**Background**

A rental firm hires out robot arms to small factories for weeks at a time, for machine tending, packing and screwdriving beside people. Every few weeks an arm is unbolted, moved, wiped down and set up by a new crew, who knock it about. The firm needs a six-axis collaborative robot arm that can go straight out again. The maker builds small automation machines. Assembly is by hand at benches, and its chamfer cutters come only in 30° and 45°.

**Goals**

- Carry 5 kg at the tool face, with a reach of 922 mm.
- Turn every axis at 180°/s, through at least 280°.
- Return to a taught point within ±0.05 mm.
- Weigh no more than 23 kg, so that one fitter can lift it.
- Hold the full load in any pose when power fails, and let a trapped person be freed by hand with the motors dead.
- Stop on touching a person.
- Have no cable along the arm that can snag.
- Let a technician change an axis's electronics with hand tools, without parting the arm at a joint.

**Constraints**

- 3,000 arms a year, at a build cost of about 3,500 dollars without the control box.
- Supply from the firm's control box: 48 V, 260 W in typical work, through an eight-contact M23 plug. The box has two stop channels, and either one alone must end all torque.
- Upright mounting on the firm's plates: four M8 bolts and two 8 mm dowels on a 132 mm circle.
- Tool face to ISO 9409-1-50-4-M6, with an eight-pin M12 socket that gives grippers 24 V at 1.5 A.
- Indoor use at 5 to 40 °C, sealed to IP54.

**Design reasoning**

**What the outstretched arm asks of each axis**

The worst case is the arm held level with 5 kg at the tool. I split the reach into 425 mm of upper arm, 395 mm of forearm and 102 mm of wrist. The tool face stands 100 mm off J5, square to that 102 mm, so it can lie √(102² + 100²) = 143 mm from J4 and 963 mm from J2.

At J2 the payload alone makes 5 × 9.81 × 0.963 = 47 N m. With the arm's own weight I estimate 100 to 107 N m, depending on the wrist's pose. At J4 the payload makes 49 × 0.143 = 7.0 N m, and the wrist itself adds about 2 N m.

**A drive without backlash, in two sizes**

A planetary gearbox with 3 arcminutes of play would let the tool wander 922 × 0.00087 = 0.8 mm, against the ±0.05 mm asked. I therefore use strain wave reducers with a frameless motor behind them. The flexible gear is fixed to the motor's housing and the rigid ring is the output, which gives 101:1.

One drive size for all six axes would be simplest to stock. But the large reducer weighs 1.32 kg and the small one 0.39 kg. Three large ones in the wrist would add 3 × 0.93 × 9.81 × 0.82 = 22 N m at J2, which is already full. So there are two sizes, three of each.

| | J1 to J3 | J4 to J6 |
|---|---|---|
| Motor × 101 × 80% | 1.4 N m gives 113 N m | 0.25 N m gives 20 N m |
| Reducer, average / peak | 108 / 157 N m | 11 / 28 N m |
| Static need, worst axis | about 107 N m | about 9 N m |

J2 has almost no reserve on average torque. Acceleration comes out of its 150 N m peak, so the controller must ramp gently there. 180°/s is 3,030 rpm at the motor. The large motor is rated at 3,000 rpm but idles at 3,600 rpm on 48 V, which leaves voltage for the load.

**Holding on when the power goes**

Each drive has a spring-applied brake on its rotor. The large one holds 2 × 101 = 202 N m at the joint and the small one 0.35 × 101 = 35 N m, both well above the static load. One stop channel feeds the brake coils and gate drivers. The other enables a second switch in each coil and the motor signals. Either can end the torque without a processor. With the motor rail dead, a release key switches both channels on, so that a brake can be opened and the arm moved by hand. A power cut would leave a key in the control box dead. The key therefore sits in a battery pack, which goes out with each arm and plugs into the foot in place of the supply. The pack feeds only the two channels, and has a button for each axis that tells its drive board, over the data wires, to open the brake. With the motor rail dead, the processors draw on the brakes' channel. One large brake takes 8 W, and the six processors with their encoders 6 × 2 = 12 W, so a 36 Wh tool battery lasts over an hour.

An open brake alone would drop the arm on the trapped person. The drive board therefore shorts that motor's windings first. At J2 the load turns the motor with at most 107 / 101 = 1.06 N m. With 1.4 / 11 = 0.127 N m/A and 0.21 ohm, the shorted motor balances that at 1.06 × 0.21 / 0.127² = 14 rad/s, so the tool sinks at 14 / 101 × 0.963 = 0.13 m/s.

**Wires through the middle**

A hose outside would snag, so the wires run through a tube in each drive, of 17 or 10 mm bore. Every axis turns up to 175° from its middle. The shortest loose run, at the tool, is 106 mm long and twists 175 / 0.106 = 1,650°/m. Jacketed torsion cables are usually rated for only 180 to 360°/m. I use loose, fine-stranded PTFE wires, straight at mid-travel, held by a grommet or tie at each end. Typical current is 260 / 48 = 5.4 A, so AWG16 runs to J3, and AWG20 behind a 5 A fuse feeds the wrist.

**Links joined under the next housing**

A flange bolted outside the 116 mm barrel would stand out to about 132 mm and catch dirt. Instead the next link ends in a short sleeve that takes the drive's output hub and clamps it with radial screws: twelve M4, or eight M3 in the wrist. The turning housing slides over them and is screwed down from its cap side.

At 150 N m each M4 carries 150 / 0.0445 / 12 = 281 N. Its preload is about 3.4 / (0.2 × 0.004) = 4.2 kN, so friction of 0.07 is enough for the twist. If 150 N m of tilting comes on top, the worst screw takes another 2 × 150 / 0.0445 / 12 = 562 N along the axis. Together they need 0.15, about what dry aluminium gives. That leaves no reserve, so the hubs need a friction coating or larger screws, and then a slip test. One screw in each circle stands 3° out of step, so hand assembly can't set a link at a wrong angle.

**One casting used three times**

J1, J2 and J3 share one tee-shaped housing in A356, 133 mm long, with walls of 4 mm at the rear and under 3 mm round the reducer. A one-piece cast upper arm would need its own pattern and a long core. With a separate tube, the same housing serves at both ends and at the base, 9,000 a year.

That number would suit die casting, but the branch is 104 mm wide behind an 82 mm throat, and no solid core can be drawn through that. The housings, base and elbow are therefore sand-cast round one core, then milled and painted.

The upper arm is 6061 tube, 90 mm across with a 6 mm wall. At 150 N m its stress is below 10 MPa even between the screw holes. The wall is there for stiffness and to give the M4 threads 5.5 mm at the ends. The forearm's wall is only 3 mm, too thin for threads, so its ends are bonded and each is backed by a dowel.

The middle wrist housing carries its drive in the branch. Its six screws are reached through holes in the barrel, which silicone plugs then close.

**Keeping splashes out**

A rubber band covers each ring of radial screws in the drives, and its lip runs inside the turning housing. Each cap squeezes a 1 mm O-ring into a 0.8 mm gap. The ring needs a 20° lead-in, which our chamfer cutters can't make, so a round-nosed mill cuts it in small steps.

**Electronics behind the caps**

Each axis has its own drive board under a cap, moulded in PC-ABS. J2 and J3 have screwed caps; the others snap in. All have a notch for a blade. With the grommet pushed out, the wires leave the wire plate by a slit and the board lifts off. The three large boards pass their heat through a soft pad and an aluminium plate into the housing. A further board, in the tool end, makes the gripper's 24 V.

**Order of assembly and repair**

Each drive is built on the bench as a cartridge, from turned aluminium pieces, a ground steel shaft and bought reducer, motor, brake and bearings. The arm grows from the base: cartridge, seal band, housing, next cartridge. The upper arm tube follows, then forearm, wrist and tool end. Drive boards, plugs and caps go in last. The tool flange's counterbores are 5 mm wide: at 4.8 mm they would leave 0.15 mm round the screw heads, less than the 0.2 mm that a screw can shift in its hole. To reach a reducer, the housing comes off, and a puller draws off the encoder hub with its bearing.

**Check against the brief**

- Reach: met, 425 + 395 + 102 = 922 mm.
- Payload: not shown. The estimated 107 N m at J2 lies only 1% under the reducer's 108 N m, so the moment has to be worked out from weighed parts. If it comes out higher, J2 needs a larger reducer or a lighter wrist. The large reducer's life is rated at 67 N m, so constant work at 107 N m cuts it to about (67/107)³, a quarter. The rating holds at the tool face only: a load centred about 30 mm beyond it uses up J2's last 1 N m, and about 50 mm uses up J4's last 2 N m.
- Speed: missed beside people, where the cap of 0.25 m/s given below leaves 180°/s to J6 alone. Even J5, with the tool face only 100 mm away, would move it at 3.14 × 0.1 = 0.31 m/s. The firm has still to be asked whether full speed behind a guard only will do. Behind a guard: to be tested under load.
- Travel: met by the joints themselves; the least is 320° at J3. Software alone limits it, as there are no hard stops. J2 turns through 265 + 85 = 350°, but over a wide table it can use only about 200° of that, as any upright arm then meets the table. A job that needs more calls for a pedestal, and the firm has yet to say whether its plates can stand on one.
- Repeatability: to be tested.
- Mass: met, 20.6 kg of the 23 kg allowed.
- Holding without power: met by the brakes' ratings. Freeing by hand: to be tested with the battery pack, which has power for over an hour. Lifting the loaded arm at full stretch takes 107 / 0.963 = 111 N at the tool, and the shorted motor and the reducer add to that.
- Stopping on contact: missed at full speed, otherwise to be tested. At 180°/s J2 moves the tool at 3.14 × 0.963 = 3.0 m/s. On the way down it has 150 − 107 = 43 N m left to brake with, and the 5 kg alone runs on for 5 × 3.0² / 2 × 0.963 / 43 = 0.5 m. The controller therefore keeps every point of the arm below 0.25 m/s, from which the 5 kg alone runs on for 5 × 0.25² / 2 × 0.963 / 43 = 0.0035 m. The arm's own mass, the rotors and the reaction time lengthen both distances, by an amount still to be calculated. This cap may be lifted only where a guard keeps people out. It slows the work, as J2 then turns at only 15°/s at full stretch, and contact forces have to be measured to show whether the value is right. Contact is inferred from motor current, which is cheaper and coarser than torque sensors.
- No cable along the arm: met; outside there are only the supply plug at the foot and the gripper's plug at the tool. The wires' life in twist is to be tested.
- Changing electronics: met for the drive boards and the tool board, through the caps and the tool flange. Missed for J5's encoder board, which can be reached only by taking the wrist apart. The middle wrist housing needs a sealed lid opposite its branch, large enough for that board and for the six screws, whose plugs it replaces. The drive board's post that hangs there must move aside; the room for the lid's seal and the loss of stiffness have to be worked out.
- Stop channels: arranged as asked, but the circuit still needs a safety assessment.
- 48 V through an eight-contact M23 plug: met, the socket is in the foot. 260 W, IP54 and 5 to 40 °C: to be tested.
- Mounting: met in size, with four 9 mm holes for M8 and two 8 mm H7 dowel holes on 132 mm. Both dowel holes are round, so their pitch tolerance must be matched to the firm's plates. Tool face: met, with four M6 on 50 mm, a 63 mm h8 boss and a 31.5 mm H7 recess. Gripper supply: to be tested; it is limited at 1.8 A.
- Knocks and wiping down: not shown; caps and paint need an impact test and a trial with the firm's cleaner.
- Volume: the processes suit 3,000 a year, but the bench hours for each arm aren't known yet.
- Cost: not costed; quotes for bought units and castings must be set against the 3,500 dollars before release. Two drive sizes, the shared housing, plain tubes and the lack of torque sensors serve it. The sand castings are the least certain item.

Smaller weak spots remain. Some cut edges on tool flange, elbow and base need deburring by hand. Two ground pins on the tool board will be slow to solder. Thick corners under the cap rims may show sink marks.

The battery pack, the shorted windings and the speed cap protect people, so no arm should go out on hire until they are in place and tested. The model that follows still lacks the wrist lid and the hubs' friction coating or larger screws. The lid must be in the casting before release, since the brief rules out parting the wrist to change a board.

design.py (build123d, millimetres) builds the pieces and their assembly, and ends with product, the parts list, where each made piece names the folder of its shop programs. Its other words: bodies: what moves as one, the first standing still; joins: how the copies of a body hold; joints: a tree, each at 0 in the pose drawn; couples: gears, screws, belts and cables; order: each copy with the way it comes from, and how far; show: about six seconds of the product at work; stands: false if it is held, hung or bolted down; mounted: what a wall, door or bench holds; carries: the load of its use; yearly: how many are made in a year; spec: the ratings, loads, sizes and flows of such a product; drives: what moves each axis; tools: tool points with their payload; unit: two parts of one bought reducer or screw; harnesses: wires and cables with their ends, holds and runs, cut to length; tolerances: datums, sizes and fits that matter, by piece. Part 1 of 3:

FILE: design.py
"""Six-axis collaborative robot arm: 5 kg payload, 922 mm reach."""
import math
from collections import defaultdict
from dataclasses import dataclass

from build123d import *


# ---------------------------------------------------------------- axes and links
SHOULDER_HEIGHT = 152
UPPER_ARM = 425
FOREARM = 395
TOOL_REACH = 100
TOOL_TURN = 30
SEAM = 1  # running gap between two links
GEAR_RATIO = 101  # flexspline held, circular spline as the output

# ---------------------------------------------------------------- fits and threads
SLIP = 0.04  # play of a pilot, off the shaft
CENTRING = 0.01  # play of the pilots that centre the wave generator
COUPLING_PLAY = 0.01  # of a hub in its spigot, as H7/g6: the radial screws (10.9, waxed; M4 3.4 N m, M3 1.3 N m) close it and clamp
PLATE_PLAY = 0.06  # behind the bearing plate, so that the motor case seats on the flexspline alone
PRESS = 0.04  # a ground seat over its hub's H7 bore
BEARING_FIT = 0.01  # k5 journal
DOWEL_FIT = 0.012  # m6
BEARING_PLAY = 0.02  # of a bonded ring
BEARING_FLOAT = 0.5  # least free travel of the tube bearing's inner ring, each way
BOND = 0.06  # room for adhesive, on the diameter
STRETCH = 0.01  # a soft sleeve's bore is this share under its seat
WAVE_WASHERS = 2  # nested, so that the rotor's preload exceeds the wave generator's thrust
WAVE_BITE = 0.2  # they are drawn this much over their working height
LEAD_IN = 0.5
EDGE = 0.3
PILOT_EDGE = 0.6  # clears the root radius of the motor case
CAST_CORNER = 1.5
STOCK = 2  # left on cast faces that are machined
SEAT_STOCK = 1.5  # on small seats inside a casting
PITCH = {2.5: 0.45, 3: 0.5, 4: 0.7, 6: 1, 12: 1, 14: 1, 20: 1.5}
CLEARANCE = {2.5: 2.9, 3: 3.4, 4: 4.5, 8: 9}
CAP_HEAD = {2.5: (4.5, 2), 3: (5.5, 2.5), 4: (7, 3)}  # ISO 4762: head, key
BUTTON_HEAD = {2.5: (4.7, 1.4, 1.5), 3: (5.7, 1.65, 2), 4: (7.6, 2.2, 2.5)}  # ISO 7380: head, height, key
SUNK_HEAD = 2.24  # ISO 10642: head over thread
SUNK_HOLE = {3: 3.2, 4: 4.5}
COUPLING_DEPTH = 8  # thread in a large output flange
LOCATING_TURN = 3  # one screw of each coupling stands out of step, so that it fits one way only
SUNK_BY = 0.25  # a radial head lies under the spigot's round face

# ---------------------------------------------------------------- board stack
PCB = 1.6
POST_M = 2.5
POST_AF = 5
POST_STUD = 5
POST_DEPTH = 4.8
LONG_POST = 8
SHORT_POST = 6
SPACER = (2.7, 5, 3)  # under the wire plate of J5: bore, outside, high
POST_ANGLES = (0, 120, 240)
BRAKE_M = 3
BRAKE_ANGLES = (60, 180, 300)
BRAKE_GRIP = 7  # under the heads of its screws
WIRE_PLATE_T = 1.5
WIRE_PLATE_LEG = 7.5
WIRE_PLATE_BLEND = 15
WIRE_PLATE_SLIT = 3.5
MOTOR_LEAD_ANGLE = 90
BRAKE_LEAD_ANGLE = 270
READER_ANGLE = -30
READER_INSET = 4.5
TIE_INSET = 80  # from a tube's end
TIE_PAD = (8, 8, 3)  # with its foam tape
TIE_MOUNT = (6, 5.5, 1, 3)  # wide, screw to saddle, foot, saddle
TIE_PEG = (1.6, 5)  # keeps the mount from turning: hole, from the screw
CARTRIDGE_ANGLES = (90, 270)  # two screws close a cartridge and clock it in its housing
BRAKE_SPLINE = (12, 2.5, 1.2, 0.06)  # teeth, wide, deep, play
BUSH = (0.9, 5, 1)  # in each mouth of a cable tube: wall, shank, flange
BUSH_FIT = 0.1
BUSH_BAND = (-0.05, 0.07)  # of its shank's diameter
RING_LIP = 0.5  # of the output code ring, which stops on the cable tube's end
HALL_OFFSET = 1.8  # iC-MU: its master track lies this far outside the chip's middle, its nonius track as far inside
BOARD_NOTCH = 7  # clears a screw head in the middle wrist housing
HEAT_R = 48.5
HEAT_ANGLES = (165, 195)
HEAT_M = 3
HEAT_DEPTH = 7
HEAT_BOSS = (9, 11)  # wide, long
HEAT_FACE = (20, 43.5)  # milled seat: diameter, distance from the axis
HEAT_PLATE = (2, 12, 4)  # sheet, inner edge from the axis, corner radius
HEAT_PAD = (28, 31, 1.5, 3)  # long, wide, thick as cured, beads as laid; the board spreads the paste in any gap of 0.7 to 2.3

# ---------------------------------------------------------------- caps
MOUTH_DEPTH = 12
CAP_PLAY = 0.1  # round a skirt
CAP_SEAL = (0.7, 1.4, 1)  # rebate's width, its depth behind the lead-in, cord
SEAL_LEAD = (0.8, 20, 0.2)  # lead-in for that O-ring (ISO 3601-2): long, degrees, radius of its edges
SNAP_GROOVE = (9.5, 2, 0.5)  # below the rim, wide, deep
SNAP_BEAD = (0.5, 0.4, 0.2)  # high, length of the ramp that holds, land
SNAP_FINGER = (8, 1)  # wide, thick
SKIRT_T = 1.3
SKIRT_L = 2.8
PRY_NOTCH = (6, 1, 0.8)  # wide, deep, high; under the rim, outside the O-ring
CAP_WALL = 2
CAP_D = 115
CAP_H = 5
CAP_FLAT_D = 95
CAP_SCREW_R = 51
CAP_SCREW_M = 2.5
CAP_SCREW_DEPTH = 7.5
CAP_SCREW_SEAT = 1.1
CAP_WASHER = (2.7, 5, 0.5)  # ISO 7092, nylon: seals the screw's hole
CAP_SCREW_WELL = 5.4
CAP_ANGLES = (45, 135, 225, 315)
CAP_BOSS = (9, 14)  # wide, long
CAP_NOTCH = 3  # wide, in a screwed cap's rim, toward the branch
MARK_D = 1.6  # zero mark beside a seam


@dataclass(eq=False)
class JointSize:
    """One size of joint. Its z runs from the housing's front face toward the cap, its x toward the branch."""
    name: str
    od: float  # barrel
    front: float  # front face to the branch's axis
    length: float
    neck: float  # barrel's axis to the branch's face
    neck_d: float
    blend: float
    wall: float
    neck_bore: float
    mouth: float  # bore that takes the cap
    skirt_band: tuple  # of the diameter of a cap's skirt, which squeezes the O-ring
    hub: float  # coupling: the hub that a spigot takes
    hub_depth: float
    spigot: float
    spigot_l: float
    band: tuple  # seam band, unstretched: bore, back; thickness of its lip
    track: tuple  # where that lip runs: bore, depth
    screw_at: float  # radial screws from the branch's face
    throat: float
    m: float  # thread of the joint's screws
    n: int  # screws in a circle
    screws: tuple  # lengths: coupling, output, cartridge, housing
    gear: int  # reducer's frame size
    gear_d: float
    gear_pcd: float
    spline_d: float
    spline_bore: float
    spline_pcd: float
    spline_z: float
    spline_t: float
    race_t: float
    hat_t: float
    hat_bore: float
    flange_end: float
    grease_seal: tuple  # O-ring bore and cord
    case_d: float
    case_flange: float
    bulkhead: float
    notch: tuple  # diameter, distance from the axis
    plate_d: float
    plate_t: float
    coaxial: float  # position zone of the pilots and bearing seats that centre the wave generator
    stator: tuple  # outside, inside, stack, over the windings, bare rim
    rotor_bore: float
    bearing: tuple  # name, bore, outside, width
    wave: tuple  # wave washer: bore, sheet, working height, free height, newtons at the working height
    shaft_bore: float
    seat: float  # for wave generator and brake hub
    hub_seat: float
    hub_press: float  # that seat over the H6 bore of the aluminium encoder hub, which must still grip when hot
    tube_bore: float
    tube_bearing: tuple
    brake: tuple  # outside, bore, length
    post_r: float
    code_rings: tuple  # outside of the output ring, inside and outside of the motor ring
    sensor: tuple  # that reads them: type, width of a pole
    pole_pairs: tuple  # on the output ring's master track, on the motor ring's single track
    reader_d: float
    reader_hole: float
    board_d: float
    board_hole: float  # passes the bus plug
    board_flat: float
    grommet: tuple  # hole, bore, flange, lip
    sockets: dict  # on the drive board: angle, distance from the axis
    power: dict  # sockets that lie on it: x and y of the mouth, heading

    def __post_init__(self):
        self.hub_z = -SEAM - self.hub_depth
        self.coupling_z = -SEAM + self.screw_at
        self.race_z = self.spline_z + self.spline_t + 1
        self.hat_z = self.race_z + self.race_t
        self.case_z = self.hat_z + self.hat_t
        self.seat_z = self.case_z + self.case_flange
        self.bulkhead_z = self.seat_z + self.bulkhead
        self.room_z = self.case_z + self.plate_t
        self.wall_z = self.room_z + self.stator[3] + 2
        self.stack_z = (self.room_z + self.wall_z - self.stator[2]) / 2
        self.stack_end = self.stack_z + self.stator[2]
        self.brake_z = self.wall_z + self.bearing[3] + 1
        self.brake_end = self.brake_z + self.brake[2]
        self.reader_z = self.brake_end + LONG_POST
        self.ring_z = self.reader_z - 1.5
        self.sensor_r = [pairs * self.sensor[1] / math.pi - HALL_OFFSET for pairs in self.pole_pairs]
        self.tube_end = self.ring_z - RING_LIP
        self.shaft_end = self.brake_end - 1
        self.steady_z = self.shaft_end + BEARING_FLOAT
        self.steady_end = self.steady_z + self.tube_bearing[3]
        self.board_z = self.reader_z + PCB + SHORT_POST
        self.wire_plate_z = self.board_z + PCB + SHORT_POST
        self.wave_z = self.room_z - self.bearing[3] - self.wave[2] - (WAVE_WASHERS - 1) * self.wave[1]
        self.front_bore = self.gear_d + 0.2
        self.bolt_angles = [360 * k / self.n for k in range(self.n)]
        self.coupling_angles = [a + 180 / self.n + (0 if a else LOCATING_TURN) for a in self.bolt_angles]
        self.housing_angles = [a for a in self.bolt_angles if a not in CARTRIDGE_ANGLES]


LARGE = JointSize(
    "Large", od=116, front=66, length=133, neck=65, neck_d=115.4, blend=6,
    # the rest lies inside
    wall=4, neck_bore=104, mouth=108.6, skirt_band=(-0.24, 0.2),
    hub=89, hub_depth=2, spigot=100, spigot_l=12, band=(99, 103, 1.3), track=(111, 9), screw_at=6, throat=82,
    m=4, n=12, screws=(12, 16, 16, 25),
    gear=25, gear_d=110, gear_pcd=100, spline_d=85, spline_bore=64, spline_pcd=77, spline_z=8.5, spline_t=10, race_t=20, hat_t=3, hat_bore=88,
    flange_end=10.5, grease_seal=(66, 1.5), case_d=90, case_flange=7, bulkhead=8, notch=(10, 48.8), plate_d=92, plate_t=3.5, coaxial=0.025,
    stator=(85, 63, 13, 24, 2.2), rotor_bore=51, bearing=("6806", 30, 42, 7), wave=(35, 0.5, 2, 3.3, 75),
    shaft_bore=22, seat=28, hub_seat=25, hub_press=0.06, tube_bore=17, tube_bearing=("6704", 20, 27, 4),
    brake=(76, 37, 12), post_r=34, code_rings=(34, 38, 50), sensor=("iC-MU150", 1.5), pole_pairs=(32, 48), reader_d=78, reader_hole=18,
    board_d=88, board_hole=19, board_flat=44, grommet=(6, 3.2, 9, 1.5),
    sockets={"J3": (90, 26), "J4": (-100, 38), "J5": (-30, 39), "J6": (20, 39), "J7": (-48, 39)},
    power={"J1": (16.5, 24, 90), "J2": (11.5, -27, -90), "J8": (28, 26, 90)})
SMALL = JointSize(
    "Small", od=78, front=52, length=100, neck=49, neck_d=77.5, blend=8,
    # the rest lies inside
    wall=3.5, neck_bore=67, mouth=71.6, skirt_band=(-0.16, 0.16),
    hub=61, hub_depth=2, spigot=67.5, spigot_l=9.5, band=(67, 69, 1.1), track=(73, 7), screw_at=4.6, throat=55,
    m=3, n=8, screws=(8, 10, 16, 20),
    gear=14, gear_d=70, gear_pcd=64, spline_d=50, spline_bore=36, spline_pcd=44, spline_z=2, spline_t=6, race_t=14, hat_t=2.5, hat_bore=54,
    flange_end=7.5, grease_seal=(37, 1), case_d=55, case_flange=7.5, bulkhead=4.5, notch=(8, 30.9), plate_d=58, plate_t=2, coaxial=0.022,
    stator=(50, 35, 8, 16, 1.6), rotor_bore=26, bearing=("6803", 17, 26, 5), wave=(21.4, 0.3, 1.4, 2.5, 40),
    shaft_bore=13.5, seat=16, hub_seat=15.5, hub_press=PRESS, tube_bore=10, tube_bearing=("6701", 12, 18, 4),
    brake=(50, 23, 11), post_r=21.5, code_rings=(29, 30, 35), sensor=("iC-MU", 1.28), pole_pairs=(32, 40), reader_d=51, reader_hole=11,
    board_d=60, board_hole=12, board_flat=14.2, grommet=(5, 2.5, 8, 1.5),
    sockets={"J3": (88, 22), "J4": (-103, 25), "J5": (-54, 25), "J6": (44, 25), "J7": (-80, 25)},
    power={"J1": (13, 8, 180), "J2": (13, -11, 180)})
HEAT_Z = LARGE.board_z - HEAT_PAD[2] - HEAT_PLATE[0]

# ---------------------------------------------------------------- base, bolted onto the table
BASE_H = SHOULDER_HEIGHT - LARGE.front - SEAM
BASE_D = 114.8
FOOT_D = 149
FOOT_T = 12
FOOT_FLARE = (128, 48)  # diameter on the foot, height at which it runs out
FOOT_PCD = 132
FOOT_BOLT = 8
FOOT_BOLT_ANGLES = (45, 135, 225, 315)
FOOT_SPOT = (17, 10)  # spot face for an ISO 7089 washer: diameter, height
FOOT_DOWEL = (8, 8)  # H7, deep
FOOT_DOWEL_ANGLES = (0, 180)
BASE_BORE = 104
BASE_COVER = (120, 1.5, 4)  # diameter, sheet, depth of its recess
BASE_SEAL = (106, 1, 0.8)  # O-ring's bore and cord, depth of its rebate
BASE_COVER_R = 56.5
BASE_COVER_M = 3
BASE_COVER_DEPTH = 7.5
BASE_COVER_ANGLES = [22.5 + 45 * k for k in range(8)]
BRIDGE_D = 6  # cast bar for a cable tie
BASE_BRIDGE = (-40, 0, 62)
INLET_Z = 38
INLET_BOSS = (32, 66)  # diameter, face from the axis
INLET_M = 20
INLET_TAIL = 16
# M23 power insert, 3 + PE + 4 signal contacts: distance from the axis, angle, diameter. PE mates first and is bonded to the shell
INLET_PINS = {"1": (5.5, 340, 2), "PE": (0, 0, 2), "3": (5.5, 200, 2), "4": (5.5, 270, 2), "A": (6, 30, 1), "B": (6, 70, 1), "C": (6, 110, 1), "D": (6, 150, 1)}
INLET_NETS = {"+48V": "1", "GND": "3", "SAFE": "A", "CANH": "B", "CANL": "C", "PERMIT": "D"}
EARTH_R = 45
EARTH_ANGLE = 90
EARTH_LUG = (12, 12, 22)  # wide, underside, top
EARTH_M = 4
EARTH_RING_T = 0.8
EARTH_WASHER = (4.1, 7.6, 0.9)  # DIN 127 B, pressed flat

# ---------------------------------------------------------------- upper arm, elbow and forearm
ARM_OFFSET = LARGE.neck + SEAM + LARGE.front
ARM_TUBE_D = 90
ARM_TUBE_BORE = 78
ARM_TUBE_L = UPPER_ARM - 2 * (LARGE.neck - LARGE.hub_depth)
COLLAR = (10, 26, 94)  # straight, over all, diameter at the tube
COLLAR_WALL = 2.4
ELBOW_REACH = 78
ELBOW_DEPTH = ARM_OFFSET - LARGE.front - SEAM
ELBOW_WALL = 4.5
FOREARM_D = 76.1
FOREARM_BORE = 70.1
FOREARM_SEAT = (71, 25)  # bonded socket at each end
FOREARM_THROAT = 62
FOREARM_BAND_L = SMALL.spigot_l + 0.5
FOREARM_PIN = (4, 8, 12)  # ISO 8734: diameter, length; from the tube's end, on the far side
ELBOW_BRIDGE = (-20, 0, -3.5)
PLUG_SHOULDER = FOREARM_BAND_L + 2
FOREARM_L = FOREARM - ELBOW_REACH - SMALL.neck - PLUG_SHOULDER
PLUG_BORE = 50

# ---------------------------------------------------------------- middle wrist housing: barrel along J4, drive in the branch
WRIST_OFFSET = SMALL.front + SEAM + SMALL.neck
CROSS_BACK = 51  # J5 to the cap's rim
CROSS_SEAT_Z = SMALL.bulkhead_z - 1  # under the heads of the cartridge's screws
CROSS_SEAT = (25, 22.8, 3)  # back-faced through the pilot: diameter, distance from the axis, high
CROSS_LUG = (29, 34, 7)  # two under the drive board: from, to, wide
CROSS_POST_R = 26.5  # a third lies further in and carries a standoff, which leaves the driver's way free
CROSS_RELIEF = ((10, 42, 0), (6, 26, 2))  # milled across the lugs and between them: cutter, travel, depth behind the board
ACCESS_HOLE = (6, 75)  # over each screw of J5, for the screw on its driver: diameter, height at which it ends
ACCESS_SEAT_D = 7
ACCESS_PLUGS = {"Crown plug": ((0, 180), 89), "Flank plug": ((45, 135, 225, 315), 80)}  # angles round J5, height of the seat
ACCESS_SHANK = 3.5
ACCESS_GRIP = 0.5  # a plug over its hole, on the diameter

# ---------------------------------------------------------------- tool end
TOOL_D = 77
TOOL_SPLIT = -15
TOOL_FACE = SMALL.front - TOOL_REACH
TOOL_BOSS = (63, 6.5)  # ISO 9409-1-50-4-M6: boss, its height
TOOL_RECESS = (31.5, 10)  # ISO 9409-1: H7; deep
TOOL_PCD = 50  # ISO 9409-1
TOOL_BOLT = (6, 7.5)  # ISO 9409-1: thread, deep
TOOL_BOLT_ANGLES = (45, 135, 225, 315)
TOOL_DOWEL = (6, 6, 270)  # ISO 9409-1: H7, deep, angle
TOOL_SHOULDER = TOOL_FACE + TOOL_BOSS[1]
TOOL_ROOM = (60, -35)  # bore, floor
TOOL_PILOT = (56, 2.5)  # bore, length
TOOL_WEB = (40, -11.5, -7.5)  # bore, from, to
TOOL_SCREW_R = 34.5
TOOL_SCREW_M = 2.5
TOOL_SCREW_DEPTH = 6.5
TOOL_SCREW_WELL = (5, -34.5)
TOOL_SCREW_ANGLES = [22.5 + 45 * k for k in range(8)]
TOOL_PORT_Z = -27
TOOL_SOCKET = (0, 14, 15.5, 3, 15)  # angle, thread, head, depth of its seat, length
TOOL_BUTTON = (90, 12, 13.5, 2.5, 14)
TOOL_RELIEF = (10, 22.8, 1.5, 20)  # under the board: wide, radius, deep, degrees short of each screw
TOOL_GROMMET = (9, 2.5, 11, 1.5)  # hole, bore, flange, lip
TOOL_BOARD = (54, TOOL_GROMMET[0], 23.5)  # diameter, hole, screws from the axis
TOOL_BOARD_ANGLES = (45, 165, 285)
TOOL_SOCKETS = {"J2": (322, 13), "J3": (128, 13), "J4": (170, 15)}
TOOL_POWER = (-8, 13.5, 25)  # on the board: x and y of the mouth, heading
TOOL_NETS = ("AO", "AI", "DI0", "DI1", "DO0", "DO1", "GND", "+24V")
LIGHT_GROOVE = (73.4, 1.5)  # floor, wide
LIGHT_RING = (76.4, 1.8)  # outside, wide; squeezed, it seals the seam and bulges flush
LIGHT_SLOT = 5
LIGHT_ANGLES = (0, 90, 180, 270)

UP = (Align.CENTER, Align.CENTER, Align.MIN)
DOWN = (Align.CENTER, Align.CENTER, Align.MAX)
FLIP = Rot(180, 0, 0)


# ================================================================ sketches and features
def bevelled(corners):
    """The points of an outline whose corners are (r, z) or (r, z, chamfer)."""
    points = []
    for before, corner, after in zip(corners[-1:] + corners[:-1], corners, corners[1:] + corners[:1]):
        if len(corner) == 2:
            points.append(corner)
            continue
        for other in (before, after):
            share = corner[2] / math.dist(corner[:2], other[:2])
            points.append(tuple(c + (o - c) * share for c, o in zip(corner[:2], other)))
    return points


def half_section(corners, plane=Plane.XZ):
    with BuildSketch(plane) as section:
        with BuildLine():
            Polyline(*bevelled(corners), close=True)
        make_face()
    return section.sketch


def turned(corners):
    with BuildPart() as piece:
        revolve(half_section(corners), Axis.Z)
    return piece.part


def ring(bore, outside, z0, z1):
    return turned([(bore / 2, z0), (outside / 2, z0), (outside / 2, z1), (bore / 2, z1)])


def polar(r, angle, z=0):
    return Vector(r * math.cos(math.radians(angle)), r * math.sin(math.radians(angle)), z)


def around(r, angles, z, facing=1):
    """Places on a bolt circle, whose z looks along the axis or against it."""
    return [Pos(polar(r, a, z)) * (Location() if facing > 0 else FLIP) for a in angles]


def radial(r, angles, z):
    """Places round a cylinder, whose z looks outward."""
    return [Plane(polar(r, a, z), x_dir=(0, 0, 1), z_dir=polar(1, a)).location for a in angles]


def drill_depth(m, depth):
    return depth + 2.5 * PITCH[m]


def drilled(d, depth):
    return turned([(0, 0), (d / 2, 0), (d / 2, -depth), (0, -depth - 0.3 * d)])


def tapped(m, depth):
    core, deep = (m - PITCH[m]) / 2, drill_depth(m, depth)
    return turned([(0, 0), (m / 2, 0), (m / 2, -depth), (core, -depth), (core, -deep), (0, -deep - 0.6 * core)])


def countersunk(m, depth):
    head, hole = SUNK_HEAD * m / 2 + SUNK_BY, SUNK_HOLE[m] / 2
    return turned([(0, EDGE), (head + EDGE, EDGE), (hole, hole - head), (hole, -depth), (0, -depth)])


def spigot(s):
    """The sleeve on a branch, whose face is z = 0."""
    return turned([(0, -1), (s.spigot / 2, -1), (s.spigot / 2, s.spigot_l, EDGE), (0, s.spigot_l)])


def bore_spigot(s, face):
    """Cuts the seat for a hub, and the radial screw holes, in the spigot on that face."""
    r, end = s.hub / 2, s.spigot_l
    with Locations(face):
        add(turned([(0, -s.hub_depth), (r, -s.hub_depth), (r, end - LEAD_IN), (r + 2 * LEAD_IN, end + LEAD_IN), (0, end + LEAD_IN)]), mode=Mode.SUBTRACT)
    with Locations([face * p for p in radial(s.spigot / 2, s.coupling_angles, s.screw_at)]):
        add(countersunk(s.m, (s.spigot - s.hub) / 2 + 1), mode=Mode.SUBTRACT)


def cap_mouth(s):
    """The bore under a cap, with the O-ring's lead-in and rebate, and the snap groove; the rim is z = 0."""
    r, (wide, deep, _), (lead, angle, rounded), (below, groove, into) = s.mouth / 2, CAP_SEAL, SEAL_LEAD, SNAP_GROOVE
    cone = [(r + wide + lead * math.tan(math.radians(angle)), 0), (r + wide, -lead)]
    with BuildPart() as bore:
        with BuildSketch(Plane.XZ) as section:
            with BuildLine():
                Polyline((0, 1), (s.od / 2, 1), (s.od / 2, 0), *cone, (r + wide, -lead - deep), (r, -lead - deep), (r, -below), (r + into, -below),
                         (r + into, -below - groove), (r, -below - groove), (r, -MOUTH_DEPTH), (0, -MOUTH_DEPTH), close=True)
            make_face()
            fillet([section.vertices().sort_by_distance(corner)[0] for corner in cone], rounded)
        revolve(axis=Axis.Z)
    return bore.part


def cartridge_bore(s):
    r, pilot, end, track, deep = s.front_bore / 2, s.case_d / 2, s.bulkhead_z + 1.5, s.track[0] / 2, s.track[1]
    return turned([(0, 0), (track + LEAD_IN, 0), (track, LEAD_IN), (track, deep), (r, deep), (r, s.seat_z), (pilot, s.seat_z, PILOT_EDGE), (pilot, end), (0, end)])


def tee(s, z0, z1, reach):
    """A barrel along z with a blended branch along x."""
    with BuildPart() as skin:
        with Locations((0, 0, z0)):
            Cylinder(s.od / 2, z1 - z0, align=UP, rotation=(0, 0, 180))
        with BuildSketch(Plane.YZ.rotated((90, 0, 0))):
            Circle(s.neck_d / 2)
        extrude(amount=reach)
        fillet(skin.edges().filter_by(GeomType.BSPLINE), s.blend)
    return skin.part


# ================================================================ castings
def branch(s):
    """The face of a housing's branch."""
    return Plane((s.neck, 0, s.front), x_dir=(0, 0, 1), z_dir=(1, 0, 0)).location


CROSS_BARREL = Plane((0, 0, SMALL.front), x_dir=(0, 0, -1), z_dir=(1, 0, 0)).location
CROSS_SPIGOT = CROSS_BARREL * Pos(0, 0, -SMALL.neck) * FLIP
CROSS_RIM = CROSS_BARREL * Pos(0, 0, CROSS_BACK)
CROSS_BOARD = CROSS_BARREL * Pos(0, 0, CROSS_LUG[1]) * Rot(0, 0, 180)
CROSS_LUGS = [CROSS_BOARD * p for p in around(SMALL.post_r, POST_ANGLES[1:], 0)]
CROSS_POST = CROSS_BOARD * Pos(CROSS_POST_R, 0, -LONG_POST)


def mouth_room(s, rim):
    """The cored outline under a cap."""
    r, narrow = s.od / 2 - s.wall, s.mouth / 2 - STOCK
    return [(r, rim - MOUTH_DEPTH), (narrow, rim - MOUTH_DEPTH + STOCK), (narrow, rim + 1), (0, rim + 1)]


def throat_room(s, bore, start):
    """The cored outline behind a spigot."""
    lip = -s.hub_depth - 4
    return [(0, start), (bore / 2, start), (bore / 2, lip, 3), (s.throat / 2, lip), (s.throat / 2, s.spigot_l + 1), (0, s.spigot_l + 1)]


def housing_room(s):
    """The cored inside of a housing"""
    front, pilot, rear = s.front_bore / 2 - STOCK, s.case_d / 2 - STOCK, s.od / 2 - s.wall
    z0, z1 = s.seat_z - STOCK, s.bulkhead_z + 1
    with BuildPart() as room:
        with Locations(branch(s)):
            add(turned(throat_room(s, s.neck_bore, 12 - s.neck)))
        with BuildSketch(Plane.XY.offset(z0)):  # the bulkhead bridges the branch
            Circle(s.od / 2 - 1)
            Rectangle(0.72 * s.od, s.od)
        extrude(amount=z1 - z0, mode=Mode.SUBTRACT)
        with Locations(Rot(0, 0, 180)):
            add(turned([(0, -1), (front, -1), (front, z0, STOCK), (pilot, z0), (pilot, z1), (rear, z1, CAST_CORNER), *mouth_room(s, s.length)]))
        if s is LARGE:
            with BuildSketch(Plane.XY.offset(s.length - MOUTH_DEPTH + 1)):  # bosses for the cap's screws
                with PolarLocations(CAP_SCREW_R + 4, len(CAP_ANGLES), CAP_ANGLES[0]):
                    SlotCenterToCenter(8, CAP_BOSS[0])
            extrude(amount=-CAP_BOSS[1], mode=Mode.SUBTRACT)
            with BuildSketch(Plane.XY.offset(HEAT_Z + 1)):  # bosses for the heat plate
                with Locations([Rot(0, 0, a) * Pos(HEAT_R + 4, 0) for a in HEAT_ANGLES]):
                    SlotCenterToCenter(8, HEAT_BOSS[0])
            extrude(amount=-HEAT_BOSS[1] - 1, mode=Mode.SUBTRACT)
    return room.part


def housing(s):
    with BuildPart() as piece:
        with Locations((0, 0, s.front)):
            add(tee(s, -s.front, s.length - s.front, s.neck))
        chamfer(piece.edges().filter_by(GeomType.CIRCLE).filter_by(lambda e: e.radius > s.od / 3), LEAD_IN)
        with Locations(branch(s)):
            add(spigot(s))
        add(housing_room(s), mode=Mode.SUBTRACT)
        add(cartridge_bore(s), rotation=(0, 0, 180), mode=Mode.SUBTRACT)
        bore_spigot(s, branch(s))
        with Locations((0, 0, s.length)):
            add(cap_mouth(s), mode=Mode.SUBTRACT)
        with Locations(around(s.gear_pcd / 2, s.housing_angles, s.bulkhead_z)):
            Cylinder(CLEARANCE[s.m] / 2, s.bulkhead, align=DOWN, mode=Mode.SUBTRACT)
            Cylinder(CAP_HEAD[s.m][0] / 2 + 0.25, 1 + CAST_CORNER, align=UP, mode=Mode.SUBTRACT)  # spot faces
        with Locations(around(s.notch[1], CARTRIDGE_ANGLES, s.seat_z)):  # notches for the clocking heads and the leads
            Cylinder(s.notch[0] / 2, s.bulkhead + 1 + CAST_CORNER, align=UP, mode=Mode.SUBTRACT)
        if s is LARGE:
            with Locations(around(CAP_SCREW_R, CAP_ANGLES, s.length - MOUTH_DEPTH)):
                add(tapped(CAP_SCREW_M, CAP_SCREW_DEPTH), mode=Mode.SUBTRACT)
            with Locations(around(HEAT_FACE[1], HEAT_ANGLES, HEAT_Z)):
                Cylinder(HEAT_FACE[0] / 2, STOCK, align=UP, mode=Mode.SUBTRACT)
            with Locations(around(HEAT_R, HEAT_ANGLES, HEAT_Z)):
                add(tapped(HEAT_M, HEAT_DEPTH), mode=Mode.SUBTRACT)
            with Locations(HOUSING_MARK):
                add(drilled(MARK_D, EDGE), mode=Mode.SUBTRACT)
    return piece.part


HOUSING_MARK = radial(LARGE.od / 2, [35], 3)[0]
ELBOW_MARK = radial(LARGE.neck_d / 2, [180], -2.5)[0]


def make_large_housing():
    return housing(LARGE)


def make_small_housing():
    return housing(SMALL)


def cross_room():
    """The cored inside of the middle wrist housing"""
    s = SMALL
    front, pilot, z0, (lug_from, lug_to, lug_w) = s.front_bore / 2 - STOCK, s.case_d / 2 - STOCK, s.seat_z - STOCK, CROSS_LUG
    throat = [(r, -s.neck - z, *c) for r, z, *c in throat_room(s, s.od - 2 * s.wall, 0)[:1:-1]]
    with BuildPart() as room:
        with Locations(CROSS_BARREL):
            add(turned(throat + mouth_room(s, CROSS_BACK)))
        Cylinder(s.neck_d / 2, CROSS_SEAT_Z + SEAT_STOCK, align=UP, mode=Mode.SUBTRACT)  # the branch runs on inside as a sleeve
        for lug in (CROSS_POST * Pos(10, 0), *(p * Pos(-10, 0) for p in CROSS_LUGS)):  # for the drive board
            with BuildSketch(Plane(lug).offset(SEAT_STOCK)):
                SlotCenterToCenter(20, lug_w)
            extrude(amount=lug_from - lug_to - SEAT_STOCK, mode=Mode.SUBTRACT)
        revolve(half_section([(0, -1), (front, -1), (front, z0, STOCK), (pilot, z0), (pilot, s.front), (0, s.front)]), Axis.Z)
    return room.part


def cross_relief(cutter, depth):
    """The middle of a slot that clears the sleeve away from the drive board's edge, down to the level of the screws' seats."""
    return CROSS_BOARD * Pos(CROSS_SEAT_Z + cutter / 2 - SMALL.front, 0, -depth)


def make_cross_housing():
    s = SMALL
    with BuildPart() as piece:
        with Locations(CROSS_BARREL):
            add(tee(s, -s.neck, CROSS_BACK, s.front))
        chamfer(piece.edges().filter_by(GeomType.CIRCLE).filter_by(lambda e: e.radius > s.od / 3), LEAD_IN)
        with Locations(CROSS_SPIGOT):
            add(spigot(s))
        add(cross_room(), mode=Mode.SUBTRACT)
        add(cartridge_bore(s), mode=Mode.SUBTRACT)
        bore_spigot(s, CROSS_SPIGOT)
        with Locations(CROSS_RIM):
            add(cap_mouth(s), mode=Mode.SUBTRACT)
        with Locations(around(s.notch[1], CARTRIDGE_ANGLES, s.seat_z)):
            Cylinder(s.notch[0] / 2, s.bulkhead + 1, align=UP, mode=Mode.SUBTRACT)
        with Locations(around(CROSS_SEAT[1], s.housing_angles, CROSS_SEAT_Z)):
            Cylinder(CROSS_SEAT[0] / 2, CROSS_SEAT[2], align=UP, mode=Mode.SUBTRACT)
        with Locations(around(s.gear_pcd / 2, s.housing_angles, s.seat_z)):
            Cylinder(CLEARANCE[s.m] / 2, s.bulkhead, align=UP, mode=Mode.SUBTRACT)
        for cutter, travel, depth in CROSS_RELIEF:
            with BuildSketch(Plane(cross_relief(cutter, depth))):
                SlotCenterToCenter(travel, cutter, rotation=90)
            extrude(amount=MOUTH_DEPTH, mode=Mode.SUBTRACT)
        with Locations(CROSS_POST):
            Cylinder(CROSS_RELIEF[0][0] / 2, STOCK, align=UP, mode=Mode.SUBTRACT)  # spot face
        with Locations(CROSS_POST, *CROSS_LUGS):
            Cylinder(POST_M / 2, CROSS_LUG[1] - CROSS_LUG[0], align=DOWN, mode=Mode.SUBTRACT)
        for angles, seat in ACCESS_PLUGS.values():
            with Locations(around(s.gear_pcd / 2, angles, seat)):
                Cylinder(ACCESS_SEAT_D / 2, s.od / 2, align=UP, mode=Mode.SUBTRACT)
                Cylinder(ACCESS_HOLE[0] / 2, seat - ACCESS_HOLE[1], align=DOWN, mode=Mode.SUBTRACT)
    return piece.part


def access_plug(angles, seat):
    """Seals an access hole flush with the barrel. It stops on the seat, z = 0, and its shank swells behind the wall"""
    s, shank, head = SMALL, (ACCESS_HOLE[0] + ACCESS_GRIP) / 2, (ACCESS_SEAT_D + ACCESS_GRIP) / 2
    with BuildPart() as piece:
        revolve(half_section([(0, -ACCESS_SHANK), (shank, -ACCESS_SHANK, LEAD_IN), (shank, 0), (head, 0), (head, s.od / 2), (0, s.od / 2)]), Axis.Z)
        with Locations((0, -polar(s.gear_pcd / 2, angles[0]).Y, s.front - seat)):
            Cylinder(s.od / 2, s.od, rotation=(0, 90, 0), mode=Mode.INTERSECT)
    return piece.part


def make_crown_plug():
    return access_plug(*ACCESS_PLUGS["Crown plug"])


def make_flank_plug():
    return access_plug(*ACCESS_PLUGS["Flank plug"])


ELBOW_END = Plane((-ELBOW_REACH, 0, -ELBOW_DEPTH), x_dir=(0, 0, 1), z_dir=(-1, 0, 0)).location


def elbow_bend(wall=0.0):
    """A quarter bend that narrows from the large joint to the forearm."""
    with BuildPart() as bend:
        for t in (k / 8 for k in range(9)):
            sin, cos = math.sin(t * math.pi / 2), math.cos(t * math.pi / 2)
            with BuildSketch(Plane((-ELBOW_REACH * (1 - cos), 0, -ELBOW_DEPTH * sin), x_dir=(-cos, 0, sin), z_dir=(-sin, 0, -cos))):
                Circle((LARGE.neck_d + (FOREARM_D - LARGE.neck_d) * t * t * (3 - 2 * t)) / 2 - wall)
        loft()
    return bend.part


def elbow_room():
    """The cored inside of the elbow"""
    s = LARGE
    with BuildPart() as room:
        add(elbow_bend(ELBOW_WALL))
        add(ring(s.throat, s.od + 10, -s.hub_depth - 4, 1), mode=Mode.SUBTRACT)
        add(ring(0, s.throat, -1, s.spigot_l + 1))
        with Locations(ELBOW_END):
            add(ring(FOREARM_THROAT, FOREARM_D, -5, 1), mode=Mode.SUBTRACT)
            add(ring(0, FOREARM_THROAT, -1, FOREARM_SEAT[1] + 1))
        with Locations(ELBOW_END * Pos(ELBOW_BRIDGE)):
            Cylinder(BRIDGE_D / 2, FOREARM_D, rotation=(90, 0, 0), mode=Mode.SUBTRACT)
    return room.part


# A dowel, driven through each socket while the adhesive is wet, sets J4 parallel to J3 and backs up the bond
ELBOW_PIN = ELBOW_END * radial(FOREARM_SEAT[0] / 2, [180], FOREARM_PIN[2])[0]
PLUG_PIN = radial(FOREARM_SEAT[0] / 2, [0], PLUG_SHOULDER + FOREARM_PIN[2])[0]
TUBE_PINS = [radial(FOREARM_D / 2, [180], z)[0] for z in (FOREARM_PIN[2], FOREARM_L - FOREARM_PIN[2])]


def pin_holes(*places):
    with Locations(*places):
        add(ring(0, FOREARM_PIN[0], -FOREARM_PIN[1], 0), mode=Mode.SUBTRACT)


def make_elbow():
    r, long = FOREARM_SEAT[0] / 2 - BOND, FOREARM_SEAT[1] - 1
    with BuildPart() as piece:
        add(elbow_bend())
        add(spigot(LARGE))
        with Locations(ELBOW_END):
            add(turned([(0, -1), (r, -1), (r, long, LEAD_IN), (0, long)]))
        add(elbow_room(), mode=Mode.SUBTRACT)
        bore_spigot(LARGE, Location())
        pin_holes(ELBOW_PIN)
        with Locations(ELBOW_MARK):
            add(drilled(MARK_D, EDGE), mode=Mode.SUBTRACT)
    return piece.part


INLET = radial(INLET_BOSS[1], [180], INLET_Z)[0]


def base_skin():
    r, (flare_d, flare_h) = BASE_D / 2, FOOT_FLARE
    with BuildPart() as skin:
        with BuildSketch(Plane.XZ):
            with BuildLine():
                Polyline((r, flare_h), (r, BASE_H), (0, BASE_H), (0, 0), (FOOT_D / 2, 0),
                         (FOOT_D / 2, FOOT_T - 2), (FOOT_D / 2 - 1.5, FOOT_T - 0.5), (flare_d / 2 + 2, FOOT_T), (flare_d / 2, FOOT_T + 2))
                TangentArc((r, flare_h), (flare_d / 2, FOOT_T + 2), tangent=(0, -1))
            make_face()
        revolve(axis=Axis.Z)
        with Locations(INLET):
            Cylinder(INLET_BOSS[0] / 2, 20, align=DOWN)
    return skin.part


def base_room():
    s, r = LARGE, BASE_BORE / 2
    throat = [(x, BASE_H + z, *c) for x, z, *c in throat_room(s, BASE_BORE, 0)[2:]]
    with BuildPart() as room:
        revolve(half_section([(0, -1), (r, -1), (r, FOOT_T), (r + 3, FOOT_T + 6), (r, FOOT_FLARE[1] + 2), *throat]), Axis.Z)
        with BuildSketch(Plane.XY.offset(EARTH_LUG[1] - STOCK)):
            with PolarLocations(EARTH_R + 8, 1, EARTH_ANGLE):
                SlotCenterToCenter(16, EARTH_LUG[0])
        extrude(amount=EARTH_LUG[2] - EARTH_LUG[1] + STOCK, mode=Mode.SUBTRACT)
        with Locations(BASE_BRIDGE):
            Cylinder(BRIDGE_D / 2, BASE_D, rotation=(90, 0, 0), mode=Mode.SUBTRACT)
    return room.part


def make_base():
    with BuildPart() as piece:
        add(base_skin())
        chamfer(piece.edges().group_by(Axis.Z)[-1], LEAD_IN)
        with Locations((0, 0, BASE_H)):
            add(spigot(LARGE))
        add(base_room(), mode=Mode.SUBTRACT)
        bore_spigot(LARGE, Pos(0, 0, BASE_H))
        Cylinder(BASE_COVER[0] / 2 + 0.25, BASE_COVER[2], align=UP, mode=Mode.SUBTRACT)
        Cylinder(BASE_SEAL[0] / 2 + BASE_SEAL[1], BASE_COVER[2] + BASE_SEAL[2], align=UP, mode=Mode.SUBTRACT)
        with Locations(around(BASE_COVER_R, BASE_COVER_ANGLES, BASE_COVER[2], -1)):
            add(tapped(BASE_COVER_M, BASE_COVER_DEPTH), mode=Mode.SUBTRACT)
        with Locations((0, 0, FOOT_SPOT[1])), PolarLocations(FOOT_PCD / 2, len(FOOT_BOLT_ANGLES), FOOT_BOLT_ANGLES[0]):
            Cylinder(CLEARANCE[FOOT_BOLT] / 2, FOOT_T, align=DOWN, mode=Mode.SUBTRACT)
            Cylinder(FOOT_SPOT[0] / 2, FOOT_FLARE[1], align=UP, mode=Mode.SUBTRACT)
        with Locations(around(FOOT_PCD / 2, FOOT_DOWEL_ANGLES, 0, -1)):
            add(drilled(*FOOT_DOWEL), mode=Mode.SUBTRACT)
        with Locations(INLET):
            Cylinder(INLET_M / 2, 18, align=DOWN, mode=Mode.SUBTRACT)
        with Locations(polar(EARTH_R, EARTH_ANGLE, EARTH_LUG[1])):
            Cylinder(EARTH_M / 2, EARTH_LUG[2] - EARTH_LUG[1], align=UP, mode=Mode.SUBTRACT)
            Cylinder(EARTH_LUG[0] / 2 + 0.5, STOCK, align=DOWN, mode=Mode.SUBTRACT)
    return piece.part


# ================================================================ tubes and their fittings
ARM_SCREWS = [end * p for end in (Location(), Pos(0, 0, ARM_TUBE_L) * FLIP) for p in radial(LARGE.hub / 2, LARGE.coupling_angles, LARGE.hub_depth + LARGE.screw_at)]


def upper_arm_tube_outline():
    bore, r, hub, end, long = ARM_TUBE_BORE / 2, ARM_TUBE_D / 2, (LARGE.hub - COUPLING_PLAY) / 2, ARM_TUBE_L, LARGE.hub_depth + LARGE.spigot_l + 1
    return [(bore, 0), (hub, 0, LEAD_IN), (hub, long), (r, long + 1), (r, end - long - 1), (hub, end - long), (hub, end, LEAD_IN), (bore, end)]


def make_upper_arm_tube():
    with BuildPart() as piece:
        revolve(half_section(upper_arm_tube_outline()), Axis.Z)
        with Locations(ARM_SCREWS):
            Cylinder(LARGE.m / 2, 8, align=DOWN, mode=Mode.SUBTRACT)
    return piece.part


def collar_outline():
    """It grips the tube, and is pushed back along it to reach the screws."""
    r, (straight, high, top_d), bore = LARGE.neck_d / 2, COLLAR, (1 - STRETCH) * ARM_TUBE_D / 2
    return [(r - COLLAR_WALL, 0), (r, 0), (r - 0.2, straight), (top_d / 2, high), (bore, high), (bore, high - 2.8),
            (r - COLLAR_WALL - 0.2, straight - 0.8)]


def make_collar():
    return turned(collar_outline())


def forearm_tube_outline():
    bore, r, seat, deep, end = FOREARM_BORE / 2, FOREARM_D / 2, FOREARM_SEAT[0] / 2, FOREARM_SEAT[1], FOREARM_L
    return [(seat, 0, LEAD_IN), (r, 0, EDGE), (r, end, EDGE), (seat, end, LEAD_IN), (seat, end - deep), (bore, end - deep), (bore, deep), (seat, deep)]


def make_forearm_tube():
    with BuildPart() as piece:
        revolve(half_section(forearm_tube_outline()), Axis.Z)
        pin_holes(*TUBE_PINS)
    return piece.part

def forearm_plug_outline():
    """The branch's face is z = 0"""
    s, bore, seat, end = SMALL, PLUG_BORE / 2, FOREARM_SEAT[0] / 2 - BOND, PLUG_SHOULDER + FOREARM_SEAT[1] - 1
    hub, wide = (s.hub - COUPLING_PLAY) / 2, seat - 2.5
    return [(bore, -s.hub_depth, LEAD_IN), (hub, -s.hub_depth, LEAD_IN), (hub, FOREARM_BAND_L), (FOREARM_D / 2, FOREARM_BAND_L, EDGE),
            (FOREARM_D / 2, PLUG_SHOULDER), (seat, PLUG_SHOULDER), (seat, end, EDGE), (wide, end, LEAD_IN),
            (wide, FOREARM_BAND_L + 4), (bore, FOREARM_BAND_L + 4, LEAD_IN)]


def make_forearm_plug():
    with BuildPart() as piece:
        revolve(half_section(forearm_plug_outline()), Axis.Z)
        with Locations(radial(SMALL.hub / 2, SMALL.coupling_angles, SMALL.screw_at)):
            Cylinder(SMALL.m / 2, 8, align=DOWN, mode=Mode.SUBTRACT)
        pin_holes(PLUG_PIN)
    return piece.part


def make_forearm_band():
    """Covers the screws between forearm and wrist"""
    bore = (1 - STRETCH) * SMALL.spigot / 2
    return turned([(bore, 0), (SMALL.neck_d / 2, 0), (FOREARM_D / 2, FOREARM_BAND_L), (bore, FOREARM_BAND_L)])


# ================================================================ caps
def seal_shoulder(s):
    """The step at the root of a cap's skirt, which pushes the O-ring past the lead-in and keeps it in the rebate"""
    skirt, lead = s.mouth / 2 - CAP_PLAY, SEAL_LEAD[0]
    return [(skirt + CAP_SEAL[0], 0), (skirt + CAP_SEAL[0], -lead), (skirt, -lead)]


def make_screwed_cap():
    r, flat, skirt, inner = CAP_D / 2, CAP_FLAT_D / 2, LARGE.mouth / 2 - CAP_PLAY, CAP_H - CAP_WALL - EDGE
    hole, well, post, end = CLEARANCE[CAP_SCREW_M] / 2, CAP_SCREW_WELL / 2, skirt - CAP_SCREW_R - 0.1, -SEAL_LEAD[0] - SKIRT_L
    with BuildPart() as piece:
        revolve(half_section([(0, CAP_H - EDGE), (flat - EDGE, CAP_H - EDGE), (flat, CAP_H), (flat + 1, CAP_H), (r, 1.6), (r, 0), *seal_shoulder(LARGE),
                              (skirt, end, LEAD_IN), (skirt - SKIRT_T, end), (skirt - SKIRT_T - 0.2, 0.6), (flat, inner), (0, inner)]), Axis.Z)
        with Locations(around(CAP_SCREW_R, CAP_ANGLES, 0)):
            add(turned([(0, -MOUTH_DEPTH), (post - 0.2, -MOUTH_DEPTH), (post, 0), (well + 1.2, 0), (well + 1.3, 2.5), (0, 2.5)]))
            add(turned([(0, -MOUTH_DEPTH), (hole + 0.15, -MOUTH_DEPTH), (hole, 0), (hole, CAP_SCREW_SEAT), (well, CAP_SCREW_SEAT),
                        (well + 0.1, CAP_H + 1), (0, CAP_H + 1)]), mode=Mode.SUBTRACT)
        add(pry_notch(CAP_D, CAP_NOTCH), mode=Mode.SUBTRACT)
    return piece.part


def skirt_outline(s):
    """The outside of a snap cap's skirt and fingers; the bead has a ramp each way"""
    skirt, (below, groove, _), (high, ramp, land) = s.mouth / 2 - CAP_PLAY, SNAP_GROOVE, SNAP_BEAD
    start = CAP_PLAY - below
    return [*seal_shoulder(s), (skirt, start), (skirt + high, start - ramp), (skirt + high, start - ramp - land), (skirt - 0.1, start - groove + 0.1)]


def between_fingers(skirt, end):
    """Between the fingers the skirt ends in a lead-in for the O-ring, which starts at the rebate's floor"""
    half, floor = SNAP_FINGER[0] / 2, -SEAL_LEAD[0] - CAP_SEAL[1]
    tip = skirt - (SKIRT_L + floor) * math.tan(math.radians(SEAL_LEAD[1]))
    with BuildPart() as gaps:
        revolve(half_section([(0, -SKIRT_L), (tip, -SKIRT_L), (skirt, floor), (skirt + 1, floor), (skirt + 1, end - 1), (0, end - 1)]), Axis.Z)
        for angle in CAP_ANGLES:
            with BuildSketch(Plane.YZ.rotated((0, 0, angle)).offset(skirt / 2)):
                Polygon((EDGE - half, end - 1), (half - EDGE, end - 1), (half, floor), (-half, floor), align=None)
            extrude(amount=skirt, mode=Mode.SUBTRACT)
    return gaps.part


def pry_notch(d, wide=PRY_NOTCH[0]):
    _, deep, high = PRY_NOTCH
    with BuildPart() as notch:
        with Locations((0, d / 2, 0)):
            Box(wide, 2 * deep, high, align=UP)
    return notch.part


def snap_cap(s, d, rim, dome=0.0, disc=0.0, dimple=0.0):
    """A cap whose four fingers snap into the mouth's groove, and let go when it is levered up at its notch; domed ones rise to a centre disc."""
    r, skirt, top, outside = d / 2, skirt_outline(s), rim + dome, s.mouth / 2 - CAP_PLAY
    inside, end = outside - SNAP_FINGER[1], skirt[-1][1]
    with BuildPart() as piece:
        with BuildSketch(Plane.XZ):
            with BuildLine():
                Polyline((r - LEAD_IN, rim), (r - 0.05, rim - 0.4), (r, 0), *skirt, (inside, end), (inside - 0.25, rim - CAP_WALL))
                if dome:
                    TangentArc((disc / 2, top), (r - LEAD_IN, rim), tangent=(1, -0.02))
                    TangentArc((disc / 2, top - CAP_WALL), (inside - 0.25, rim - CAP_WALL), tangent=(1, -0.02))
                    centre = [(dimple / 2, top + EDGE), (dimple / 2 - 0.4, top - 0.4), (0, top - 0.4)] if dimple else [(0, top + EDGE)]
                    Polyline((disc / 2, top), (disc / 2 - 0.2, top + EDGE), *centre, (0, top - CAP_WALL), (disc / 2, top - CAP_WALL))
                else:
                    Polyline((r - LEAD_IN, rim), (0, rim), (0, rim - CAP_WALL), (inside - 0.25, rim - CAP_WALL))
            make_face()
        revolve(axis=Axis.Z)
        add(between_fingers(outside, end), mode=Mode.SUBTRACT)
        add(pry_notch(d), mode=Mode.SUBTRACT)
    return piece.part


def make_base_joint_cap():
    return snap_cap(LARGE, d=112, rim=4, dome=2, disc=42)


def make_cross_cap():
    return snap_cap(SMALL, d=75, rim=3, dome=1.5, disc=33, dimple=7)


def make_wrist_cap():
    return snap_cap(SMALL, d=76, rim=2.4)


# ================================================================ made pieces of a joint cartridge
def output_head_z(s):
    """Where the screws into the circular spline bear: sunk in the large flange, on the face of the small one."""
    return s.hub_z + (s.m + 0.3 if s is LARGE else 0)


def tube_z(s):
    return s.spline_z - (6 if s is LARGE else 4.5)


def output_flange_outline(s):
    hub, pilot, tube, pocket = (s.hub - COUPLING_PLAY) / 2, s.spline_d / 2, s.tube_bearing[1] / 2, s.spline_pcd / 2 - 2 * s.m
    return [(pocket, s.hub_z), (hub, s.hub_z, LEAD_IN), (hub, s.flange_end, EDGE), (pilot, s.flange_end, EDGE), (pilot, s.spline_z),
            (tube, s.spline_z, 0.2), (tube, tube_z(s), EDGE), (pocket - tube_z(s) + s.hub_z, tube_z(s))]


def grease_groove(s):
    """Mean radius, width and depth."""
    bore, cord = s.grease_seal
    return (bore + cord) / 2, cord + 0.5, 0.8 * cord


def output_flange(s):
    r, wide, deep = grease_groove(s)
    with BuildPart() as piece:
        revolve(half_section(output_flange_outline(s)), Axis.Z)
        add(ring(2 * r - wide, 2 * r + wide, s.spline_z - deep, s.spline_z), mode=Mode.SUBTRACT)
        with Locations(around(s.spline_pcd / 2, s.bolt_angles, output_head_z(s))):
            Cylinder(CLEARANCE[s.m] / 2, s.spline_z - output_head_z(s), align=UP, mode=Mode.SUBTRACT)
            if s is LARGE:
                Cylinder(CAP_HEAD[s.m][0] / 2 + 0.25, s.m + 1, align=DOWN, mode=Mode.SUBTRACT)
        with Locations(radial(s.hub / 2, s.coupling_angles, s.coupling_z)):
            add(tapped(s.m, COUPLING_DEPTH) if s is LARGE else ring(0, s.m, -6, 0), mode=Mode.SUBTRACT)
    return piece.part


def cable_tube_outline(s):
    """Its bearing only steadies it: the inner ring slides on the journal, so that the rotor's rear bearing alone locates the rotor."""
    bore, seat, relief = s.tube_bore / 2, s.tube_bearing[1] / 2, s.steady_z - 2 * BEARING_FLOAT
    waist, foot, journal = seat + 0.35, seat - BOND / 2, seat - BEARING_PLAY / 2
    return [(bore, tube_z(s), EDGE), (foot, tube_z(s), EDGE), (foot, s.spline_z), (waist, s.spline_z), (waist, relief),
            (journal, relief), (journal, s.tube_end, EDGE), (bore, s.tube_end, EDGE)]


def bearing_plate_outline(s, stock=0.0):
    """The wave washers hold it on the flexspline. stock: left on the reducer's pilot until the bearing's seat is bored."""
    seat, r, pilot, nose = (s.bearing[2] + CENTRING) / 2, (s.plate_d - CENTRING) / 2, (s.hat_bore - CENTRING) / 2 + stock, s.wave_z - 1.5
    lip, back = s.wave[0] / 2 - 0.5, s.room_z - PLATE_PLAY
    return [(lip, nose), (seat + 2.5, nose, LEAD_IN), (seat + 2.5, s.case_z - 1), (pilot, s.case_z - 1, EDGE + stock), (pilot, s.case_z), (r, s.case_z),
            (r, back, EDGE), (seat, back, EDGE), (seat, s.wave_z), (lip, s.wave_z)]


def motor_case_outline(s):
    flange, r, recess, bore = s.gear_d / 2, (s.case_d - SLIP) / 2, s.plate_d / 2, (s.stator[0] + BOND) / 2
    seat, coils, lip = (s.bearing[2] + BEARING_PLAY) / 2, s.stator[0] / 2 - s.stator[4] + 1, s.brake_z - 1
    return [(recess, s.case_z, EDGE), (flange, s.case_z, EDGE), (flange, s.seat_z, LEAD_IN), (r, s.seat_z), (r, s.bulkhead_z + 1), (r - EDGE, s.bulkhead_z + 2),
            (r - EDGE, s.brake_z, 1), (seat - 1.5, s.brake_z), (seat - 1.5, lip), (seat, lip), (seat, s.wall_z, EDGE), (coils, s.wall_z),
            (coils, s.stack_end), (bore, s.stack_end), (bore, s.room_z, LEAD_IN), (recess, s.room_z)]


def lead_window(s):
    """Diameter and height of the hole for the motor's leads."""
    d = 2 * s.m + 0.5
    return d, s.wall_z - d / 2 - 0.5


def motor_case(s):
    with BuildPart() as piece:
        revolve(half_section(motor_case_outline(s)), Axis.Z)
        with Locations(around(s.gear_pcd / 2, s.bolt_angles, s.case_z)):
            Cylinder(CLEARANCE[s.m] / 2, s.case_flange, align=UP, mode=Mode.SUBTRACT)
        with Locations(around(s.post_r, BRAKE_ANGLES, s.wall_z)):
            Cylinder(BRAKE_M / 2, s.brake_z - s.wall_z, align=UP, mode=Mode.SUBTRACT)
        with Locations(radial(s.case_d / 2, [MOTOR_LEAD_ANGLE], lead_window(s)[1])):
            Cylinder(lead_window(s)[0] / 2, 6, align=DOWN, mode=Mode.SUBTRACT)
    return piece.part


def cam_span(s):
    return s.spline_z + 0.8, s.race_z


def brake_hub_span(s):
    return s.brake_z + 0.5, s.brake_z + 5.5


def rotor_shaft_outline(s, stock=0.0):
    """stock: left on journals and press seats for the grinder."""
    bore, seat, hub, magnets = s.shaft_bore / 2, (s.seat + PRESS) / 2 + stock, (s.hub_seat + s.hub_press) / 2 + stock, (s.rotor_bore - BOND) / 2
    journal, (nose, cam), (brake, tail), collar = (s.bearing[1] + BEARING_FIT) / 2 + stock, cam_span(s), brake_hub_span(s), s.stack_end + 2
    free, shoulder, front = s.bearing[1] / 2 - 0.1, s.bearing[1] / 2 + 1.3, s.room_z - s.bearing[3]
    return [(bore, nose, EDGE), (seat, nose, EDGE + stock), (seat, cam), (free, cam), (free, front - 1), (journal, front - 0.5), (journal, s.room_z),
            (shoulder, s.room_z), (shoulder, s.stack_z - 2), (magnets, s.stack_z - 2, LEAD_IN), (magnets, collar), (magnets + 0.8, collar),
            (magnets + 0.8, collar + 1.5), (shoulder, collar + 1.5), (shoulder, s.wall_z), (journal, s.wall_z), (journal, brake, 0.2), (seat, brake),
            (seat, tail, 0.1), (hub, tail), (hub, s.shaft_end, EDGE + stock), (bore, s.shaft_end, EDGE)]


def encoder_hub_outline(s):
    """Pressed on a ground seat; a puller reaches under its flange, and draws it off with the bearing that is bonded into it."""
    bore, seat, start, end = s.hub_seat / 2, (s.tube_bearing[2] + BEARING_PLAY) / 2, brake_hub_span(s)[1], s.steady_end + 1
    pilot, r = (s.code_rings[1] - BEARING_PLAY) / 2, s.code_rings[2] / 2 - 0.5
    return [(bore, start, 0.2), (seat + 1.5, start, EDGE), (seat + 1.5, end - 3), (r, end - 3), (r, end - 1), (pilot, end - 1), (pilot, end, EDGE),
            (seat, end, EDGE), (seat, s.steady_z), (bore, s.steady_z)]


def wire_plate(s):
    """Its grommet grips the bus. With the grommet pushed out, the wires leave by the slit and the drive board lifts off."""
    with BuildPart() as piece:
        with BuildSketch() as star:
            with PolarLocations(s.post_r / 2, len(POST_ANGLES)):
                SlotCenterToCenter(s.post_r, WIRE_PLATE_LEG)
            fillet([v for v in star.vertices() if Vector(v).length < WIRE_PLATE_LEG], WIRE_PLATE_BLEND)
            Rectangle(s.post_r / 2, WIRE_PLATE_SLIT, align=(Align.MAX, Align.CENTER), mode=Mode.SUBTRACT)
        extrude(amount=WIRE_PLATE_T)
        Hole(s.grommet[0] / 2)
        with Locations(around(s.post_r, POST_ANGLES, 0)):
            Hole(CLEARANCE[POST_M] / 2)
        with Locations((s.post_r - TIE_PEG[1], 0)):
            Hole(TIE_PEG[0] / 2)
    return piece.part


def heat_plate_corners():
    screw, (_, inner, corner) = polar(HEAT_R, HEAT_ANGLES[0]), HEAT_PLATE
    return [(-inner, screw.Y + corner), (screw.X - corner, screw.Y + corner), (screw.X - corner, -screw.Y - corner), (-inner, -screw.Y - corner)]


def make_heat_plate():
    """Leads the heat of a large power stage from the gap pad into the housing."""
    with BuildPart() as piece:
        with BuildSketch() as blank:
            Polygon(*heat_plate_corners(), align=None)
            fillet(blank.vertices(), HEAT_PLATE[2])
        extrude(amount=HEAT_PLATE[0])
        with Locations(around(HEAT_R, HEAT_ANGLES, 0)):
            Hole(CLEARANCE[HEAT_M] / 2)
    return piece.part


def tube_bush(s):
    """Its rounded mouth keeps the twisting wires off the tube's edge and the reader board."""
    (wall, shank, flange), r = BUSH, (s.tube_bore + BUSH_FIT) / 2
    bore, rim = s.tube_bore / 2 - wall, s.tube_bearing[1] / 2 - 0.1
    with BuildPart() as piece:
        revolve(half_section([(bore + 0.1, -shank), (r, -shank, EDGE), (r, 0), (rim, 0), (rim, flange), (bore, flange)]), Axis.Z)
        fillet(piece.edges().filter_by(GeomType.CIRCLE).group_by(Axis.Z)[-1].sort_by(SortBy.RADIUS)[0], flange)
    return piece.part


SLIDE_RING_T = 0.5
BAND_Z = SLIDE_RING_T - SEAM
LIP_Z = 2
BOARD_HOLE = 2.7
PEGS = (1.7, 3.3, 2.5)  # of a Nano-Fit socket: hole, behind its mouth, apart


def slide_ring_sizes(s):
    return s.spigot + 0.4, s.neck_d - 1
